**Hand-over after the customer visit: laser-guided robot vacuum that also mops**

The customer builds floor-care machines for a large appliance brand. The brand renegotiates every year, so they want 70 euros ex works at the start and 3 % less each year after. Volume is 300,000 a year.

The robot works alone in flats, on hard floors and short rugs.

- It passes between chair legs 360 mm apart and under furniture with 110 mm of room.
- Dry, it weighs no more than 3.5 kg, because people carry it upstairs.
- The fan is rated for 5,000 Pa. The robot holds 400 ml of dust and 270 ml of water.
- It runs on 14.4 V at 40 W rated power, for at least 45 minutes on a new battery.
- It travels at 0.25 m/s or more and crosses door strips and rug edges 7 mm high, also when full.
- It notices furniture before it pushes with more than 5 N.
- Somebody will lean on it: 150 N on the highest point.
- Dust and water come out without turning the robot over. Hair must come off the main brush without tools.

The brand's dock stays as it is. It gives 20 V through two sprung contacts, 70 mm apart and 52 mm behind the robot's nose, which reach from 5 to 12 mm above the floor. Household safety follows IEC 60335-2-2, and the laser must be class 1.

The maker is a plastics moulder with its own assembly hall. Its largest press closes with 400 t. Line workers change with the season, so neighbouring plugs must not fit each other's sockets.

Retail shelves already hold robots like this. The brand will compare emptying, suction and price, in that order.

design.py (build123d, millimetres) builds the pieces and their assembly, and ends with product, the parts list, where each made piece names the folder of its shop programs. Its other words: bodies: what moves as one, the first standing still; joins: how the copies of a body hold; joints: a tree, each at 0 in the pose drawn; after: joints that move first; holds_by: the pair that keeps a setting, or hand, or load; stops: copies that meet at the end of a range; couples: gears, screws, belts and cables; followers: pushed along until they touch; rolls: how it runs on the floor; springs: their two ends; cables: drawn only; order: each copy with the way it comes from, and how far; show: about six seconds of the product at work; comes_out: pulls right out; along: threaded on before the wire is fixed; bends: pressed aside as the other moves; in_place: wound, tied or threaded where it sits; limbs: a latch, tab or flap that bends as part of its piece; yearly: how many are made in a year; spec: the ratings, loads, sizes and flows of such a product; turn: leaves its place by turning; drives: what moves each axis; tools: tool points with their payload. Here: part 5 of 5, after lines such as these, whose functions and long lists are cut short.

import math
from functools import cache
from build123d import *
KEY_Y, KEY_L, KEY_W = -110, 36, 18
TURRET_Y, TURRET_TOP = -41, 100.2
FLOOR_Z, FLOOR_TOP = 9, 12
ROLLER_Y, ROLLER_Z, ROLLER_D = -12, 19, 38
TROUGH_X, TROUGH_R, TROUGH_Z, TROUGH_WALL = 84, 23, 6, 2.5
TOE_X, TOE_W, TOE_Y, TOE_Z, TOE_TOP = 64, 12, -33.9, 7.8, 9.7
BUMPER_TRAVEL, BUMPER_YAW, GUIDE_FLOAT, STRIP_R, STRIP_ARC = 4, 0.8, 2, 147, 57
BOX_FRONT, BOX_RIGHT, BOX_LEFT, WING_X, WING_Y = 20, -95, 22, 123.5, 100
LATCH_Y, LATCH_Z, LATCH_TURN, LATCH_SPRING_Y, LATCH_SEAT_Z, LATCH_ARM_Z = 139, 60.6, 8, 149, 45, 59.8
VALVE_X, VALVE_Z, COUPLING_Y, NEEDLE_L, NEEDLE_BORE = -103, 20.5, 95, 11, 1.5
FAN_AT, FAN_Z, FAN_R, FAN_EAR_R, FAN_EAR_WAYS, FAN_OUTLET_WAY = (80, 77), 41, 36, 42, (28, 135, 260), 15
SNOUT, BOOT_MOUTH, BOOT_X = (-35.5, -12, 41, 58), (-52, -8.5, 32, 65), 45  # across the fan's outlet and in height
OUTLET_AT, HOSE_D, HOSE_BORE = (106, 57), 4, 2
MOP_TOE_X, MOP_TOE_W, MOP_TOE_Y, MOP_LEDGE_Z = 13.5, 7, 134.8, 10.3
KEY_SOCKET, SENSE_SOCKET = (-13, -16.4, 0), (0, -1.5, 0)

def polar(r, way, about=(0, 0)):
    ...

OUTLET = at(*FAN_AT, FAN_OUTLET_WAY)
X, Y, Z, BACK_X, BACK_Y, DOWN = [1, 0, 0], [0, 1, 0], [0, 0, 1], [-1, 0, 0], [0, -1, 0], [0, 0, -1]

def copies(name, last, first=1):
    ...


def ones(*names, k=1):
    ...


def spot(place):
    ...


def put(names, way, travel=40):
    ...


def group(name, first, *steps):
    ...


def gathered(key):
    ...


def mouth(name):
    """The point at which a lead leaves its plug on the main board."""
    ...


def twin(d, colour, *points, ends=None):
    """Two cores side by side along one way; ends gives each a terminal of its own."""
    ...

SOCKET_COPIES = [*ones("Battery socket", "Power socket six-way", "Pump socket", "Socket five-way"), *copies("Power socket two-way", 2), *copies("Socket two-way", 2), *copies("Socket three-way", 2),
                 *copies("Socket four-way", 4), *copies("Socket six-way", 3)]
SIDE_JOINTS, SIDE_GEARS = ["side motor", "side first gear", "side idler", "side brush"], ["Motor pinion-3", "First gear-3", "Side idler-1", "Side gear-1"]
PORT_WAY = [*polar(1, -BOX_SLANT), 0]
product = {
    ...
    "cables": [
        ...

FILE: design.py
        *twin(1, "white", mouth("keys"), (-22, -80.5, 58), (-22, -74, 52), (-19, -62, 49), (-10, -60, 49), (-9, -70, 50), (-16, -79, 56), (-16, -87, 63.4), (-15, -105, 64), (-13, -127, 64), (-13, -134.5, 66),
              (KEY_SOCKET[0], KEY_Y + KEY_SOCKET[1] - 4.45, 70.1)),  # the loop lets it be plugged in with the shell lifted
    ],
    "order": [
        {"put": ["Chassis-1"]},
        put(copies("Charging pad", 2), DOWN), put(copies("Drop sensor", 4), Z, 70), put(copies("Hall switch", 2), Z, 70), put("Speaker-1", Z, 60), put("Battery pad-1", DOWN, 50),
        group("caster", "Caster fork-1", put("Caster stem-1", DOWN), put("Caster wheel-1", DOWN), put("Caster axle-1", X), put("Caster clip-1", Z, 8)),
        put("@caster", DOWN, 50), put("Tail roller-1", DOWN), put("Tail axle-1", X),
        *gathered("order"),
        group("side drive", "Side gear case-1", put(ones("Side brush motor", "Side brush motor shaft"), Z), put(copies("Side motor screw", 2), DOWN), put(SIDE_GEARS[0], DOWN), put(copies("Side gear pin", 2), DOWN),
              *[put(gear, DOWN) for gear in SIDE_GEARS[1:]], put("Side gear cover-1", DOWN), put(copies("Side cover screw", 3), DOWN)),
        put("@side drive", Z, 70), put(copies("Side drive screw", 2), Z),
        put("Duct gasket-1", Z, 70), group("duct", "Fan duct-1", put("Duct seal-1", [-v for v in PORT_WAY])), put("@duct", Z, 70), put("Fan seat-1", Z),
        {"group": "fan", "steps": [{"put": ones("Fan housing", "Fan impeller")}, *[put(f"Fan grommet-{k}", [*polar(1, way), 0], 15) for k, way in enumerate(FAN_EAR_WAYS, 1)], put("Exhaust boot-1", [*polar(1, FAN_OUTLET_WAY), 0])]},
        put("@fan", Z, 50), put(copies("Fan screw", 3), Z),
        put("Water coupling-1", Z, 60), put("Water pump-1", Z, 60), put(copies("Pump screw", 2), Z),
        group("roller drive", "Roller gear case-1", put(["Output bearing inner-3", "Output bearing outer-3"], X), put(ones("Roller motor", "Roller motor shaft"), BACK_X), put(copies("Roller motor screw", 2), X),
              put("Roller pinion-1", X), put("Gear pin-5", X)),
        group("deck", "Brush deck-1", put("@roller drive", X, 60), put(copies("Roller case screw", 2), X), put("Roller gear-1", X), put("Roller idler-1", X), put("Roller gear cover-1", X), put(copies("Roller cover screw", 3), X)),
        put("@deck", DOWN, 80), put("Inlet frame-1", Z, 60), put("Deck seal-1", Y, 20), put("Inlet gasket-1", Y, 20), put("Battery-1", DOWN, 50), put("Battery cover-1", DOWN), put(copies("Battery cover screw", 4), DOWN),
        *[{"put": [hose], "in_place": "threaded"} for hose in ones("Supply hose", "Right hose", "Left hose")],
        put(copies("Bumper arm", 2), Z), put(copies("Bumper arm screw", 2), Z), put(copies("Bumper spring", 2), Z),
        group("main board", "Main board-1", put(SOCKET_COPIES[1:], Z), put(["Battery socket-1", *copies("Bumper gate", 2)], DOWN)), put("@main board", Z), put(copies("Main board screw", 4), Z),
        group("laser board", "Laser board-1", put("Angle gate-1", Z)),
        group("turntable", "Turntable-1", put(ones("Laser bearing inner", "Laser bearing outer"), DOWN)),
        group("laser", "Laser base-1", put("@laser board", DOWN), put(copies("Laser board screw", 2), DOWN), put(ones("Laser motor", "Laser motor shaft"), DOWN), put(copies("Laser motor screw", 2), Z), put("Laser pulley-1", Z),
              put("@turntable", Z), {"put": ["Laser belt-1"], "in_place": "wound"}, put("Range head-1", Z), put("Laser rotor-1", Z), put(copies("Rotor screw", 2), Z)),
        group("dust lid", "Dust lid-1", put("Dust gasket-1", DOWN)),
        group("box", "Box-1", *[put(part, BACK_Y) for part in ones("Valve spring", "Valve ball", "Tank valve")], {"put": ["Inlet flap-1"], "path": [[0, 6, 0], [0, 0, 60]]}, put("Latch spring-1", Z), put("Release button-1", Z), put("Tank lid-1", Z), put("Fill plug-1", Z),
              put(ones("Filter", "Filter seal"), Z, 60), put("Magnet-1", DOWN), put("@dust lid", Z), put("Hinge pin-1", BACK_Y)),
        put("@box", Y, 160),
        group("key board", "Key board-1", put(ones("Key switch", "Key switch button"), Z), put(ones("Key switch", "Key switch button", k=2), Z), put("Key socket-1", Z)),
        group("shell", "Upper shell-1", put("@key board", DOWN, 60), put(copies("Key board screw", 2), DOWN, 60)),
        put("@shell", Z, 90), put(copies("Shell screw", 6), DOWN, 70),
        put("@laser", Z, 60), put(copies("Laser base screw", 4), Z), put("Turret cap-1", Z), put(copies("Cap screw", 3), Z), put("Key oval-1", Z), put("Lid-1", Z),
        group("infrared board", "Infrared board-1", put("Infrared socket-1", Y)),
        group("bumper", "Bumper-1", put("Window-1", Y), put("Light holder-1", Y), put("@infrared board", Y), put(copies("Infrared board screw", 2), Y)),
        {"put": ["@bumper"], "path": [[0, 0, 3.5], [0, -170, 0]]}, put("Bumper strip-1", DOWN), put(copies("Strip screw", 6), DOWN),
        group("idle end", "Bearing block-1", put(ones("Idle bearing inner", "Idle bearing outer"), X)),
        group("roller", "Roller tube-1", put("Roller drive cap-1", X), put(copies("Roller blades", 2) + copies("Bristle strip", 2), BACK_X, 160), put("Roller idle cap-1", BACK_X), put("@idle end", BACK_X)),
        {"put": ["@roller"], "path": [[-5.9, 0, 0], [0, 0, -50]]},
        group("guard", "Roller guard-1", put("Guard lip-1", DOWN)),
        {"put": ["@guard"], "turn": {"at": [0, TOE_Y + 0.4, TOE_Z], "axis": X, "angle": -3.5}, "path": [[0, 1.5, 0], [0, 0, -40]]},
        group("side brush", "Side brush hub-1", put(copies("Side brush tuft", 2), DOWN)), put("@side brush", DOWN), put("Side brush screw-1", DOWN),
        group("mop", "Mop plate-1", put("Magnet-2", Z), put("Mop cloth-1", DOWN)),
        {"put": ["@mop"], "turn": {"at": [0, MOP_TOE_Y + 0.3, MOP_LEDGE_Z], "axis": X, "angle": 10}, "path": [[0, -2.8, -0.5], [0, 0, -40]]},
    ],
    "show": [
        {"move": {"laser": 360, "fan": 1800, "flap": 60}, "seconds": 1, "steady": True},
        {"move": {"roll": 300, "laser": 1260, "fan": 6300, "roller": 1800, "side brush": 900}, "seconds": 2.5, "steady": True},
        {"move": {"roll": 304, "bumper.slide": BUMPER_TRAVEL, "laser": 1440, "fan": 7200, "roller": 2160, "side brush": 1080}, "seconds": 0.5, "steady": True},
        {"move": {"roll": 180, "bumper.slide": 0, "laser": 1800, "fan": 9000, "roller": 2880, "side brush": 1440}, "seconds": 1, "steady": True},
        {"move": {"flap": 0, "release": LATCH_TURN}, "seconds": 0.3},
        {"move": {"box": 150}, "seconds": 0.9},
        {"move": {"release": 0, "dust latch": 4.5}, "seconds": 0.2},
        {"move": {"dust lid": 110}, "seconds": 0.7},
    ],
    "spec": {"size": [325, 325, 100], "grams": 3000, "volts": 14.4, "watts": 40,
             "loads": [{"on": "Turret cap-1", "newtons": 150, "way": DOWN, "at": [0, TURRET_Y, TURRET_TOP]}],  # a leaning hand
             "flows": [
        {"of": "air", "bar": 0.05, "in": [0, ROLLER_Y + 12, TROUGH_Z + 1], "out": spot(OUTLET * Pos(BOOT_X + 9, -30, FAN_Z + 8)), "open": {"flap": 60}, "bore": 4},
        {"of": "water", "bar": 0.2, "in": [VALVE_X, WING_Y + 9, VALVE_Z + 7], "out": [-OUTLET_AT[0], OUTLET_AT[1], FLOOR_Z + 1], "bore": 0.8}]},
}
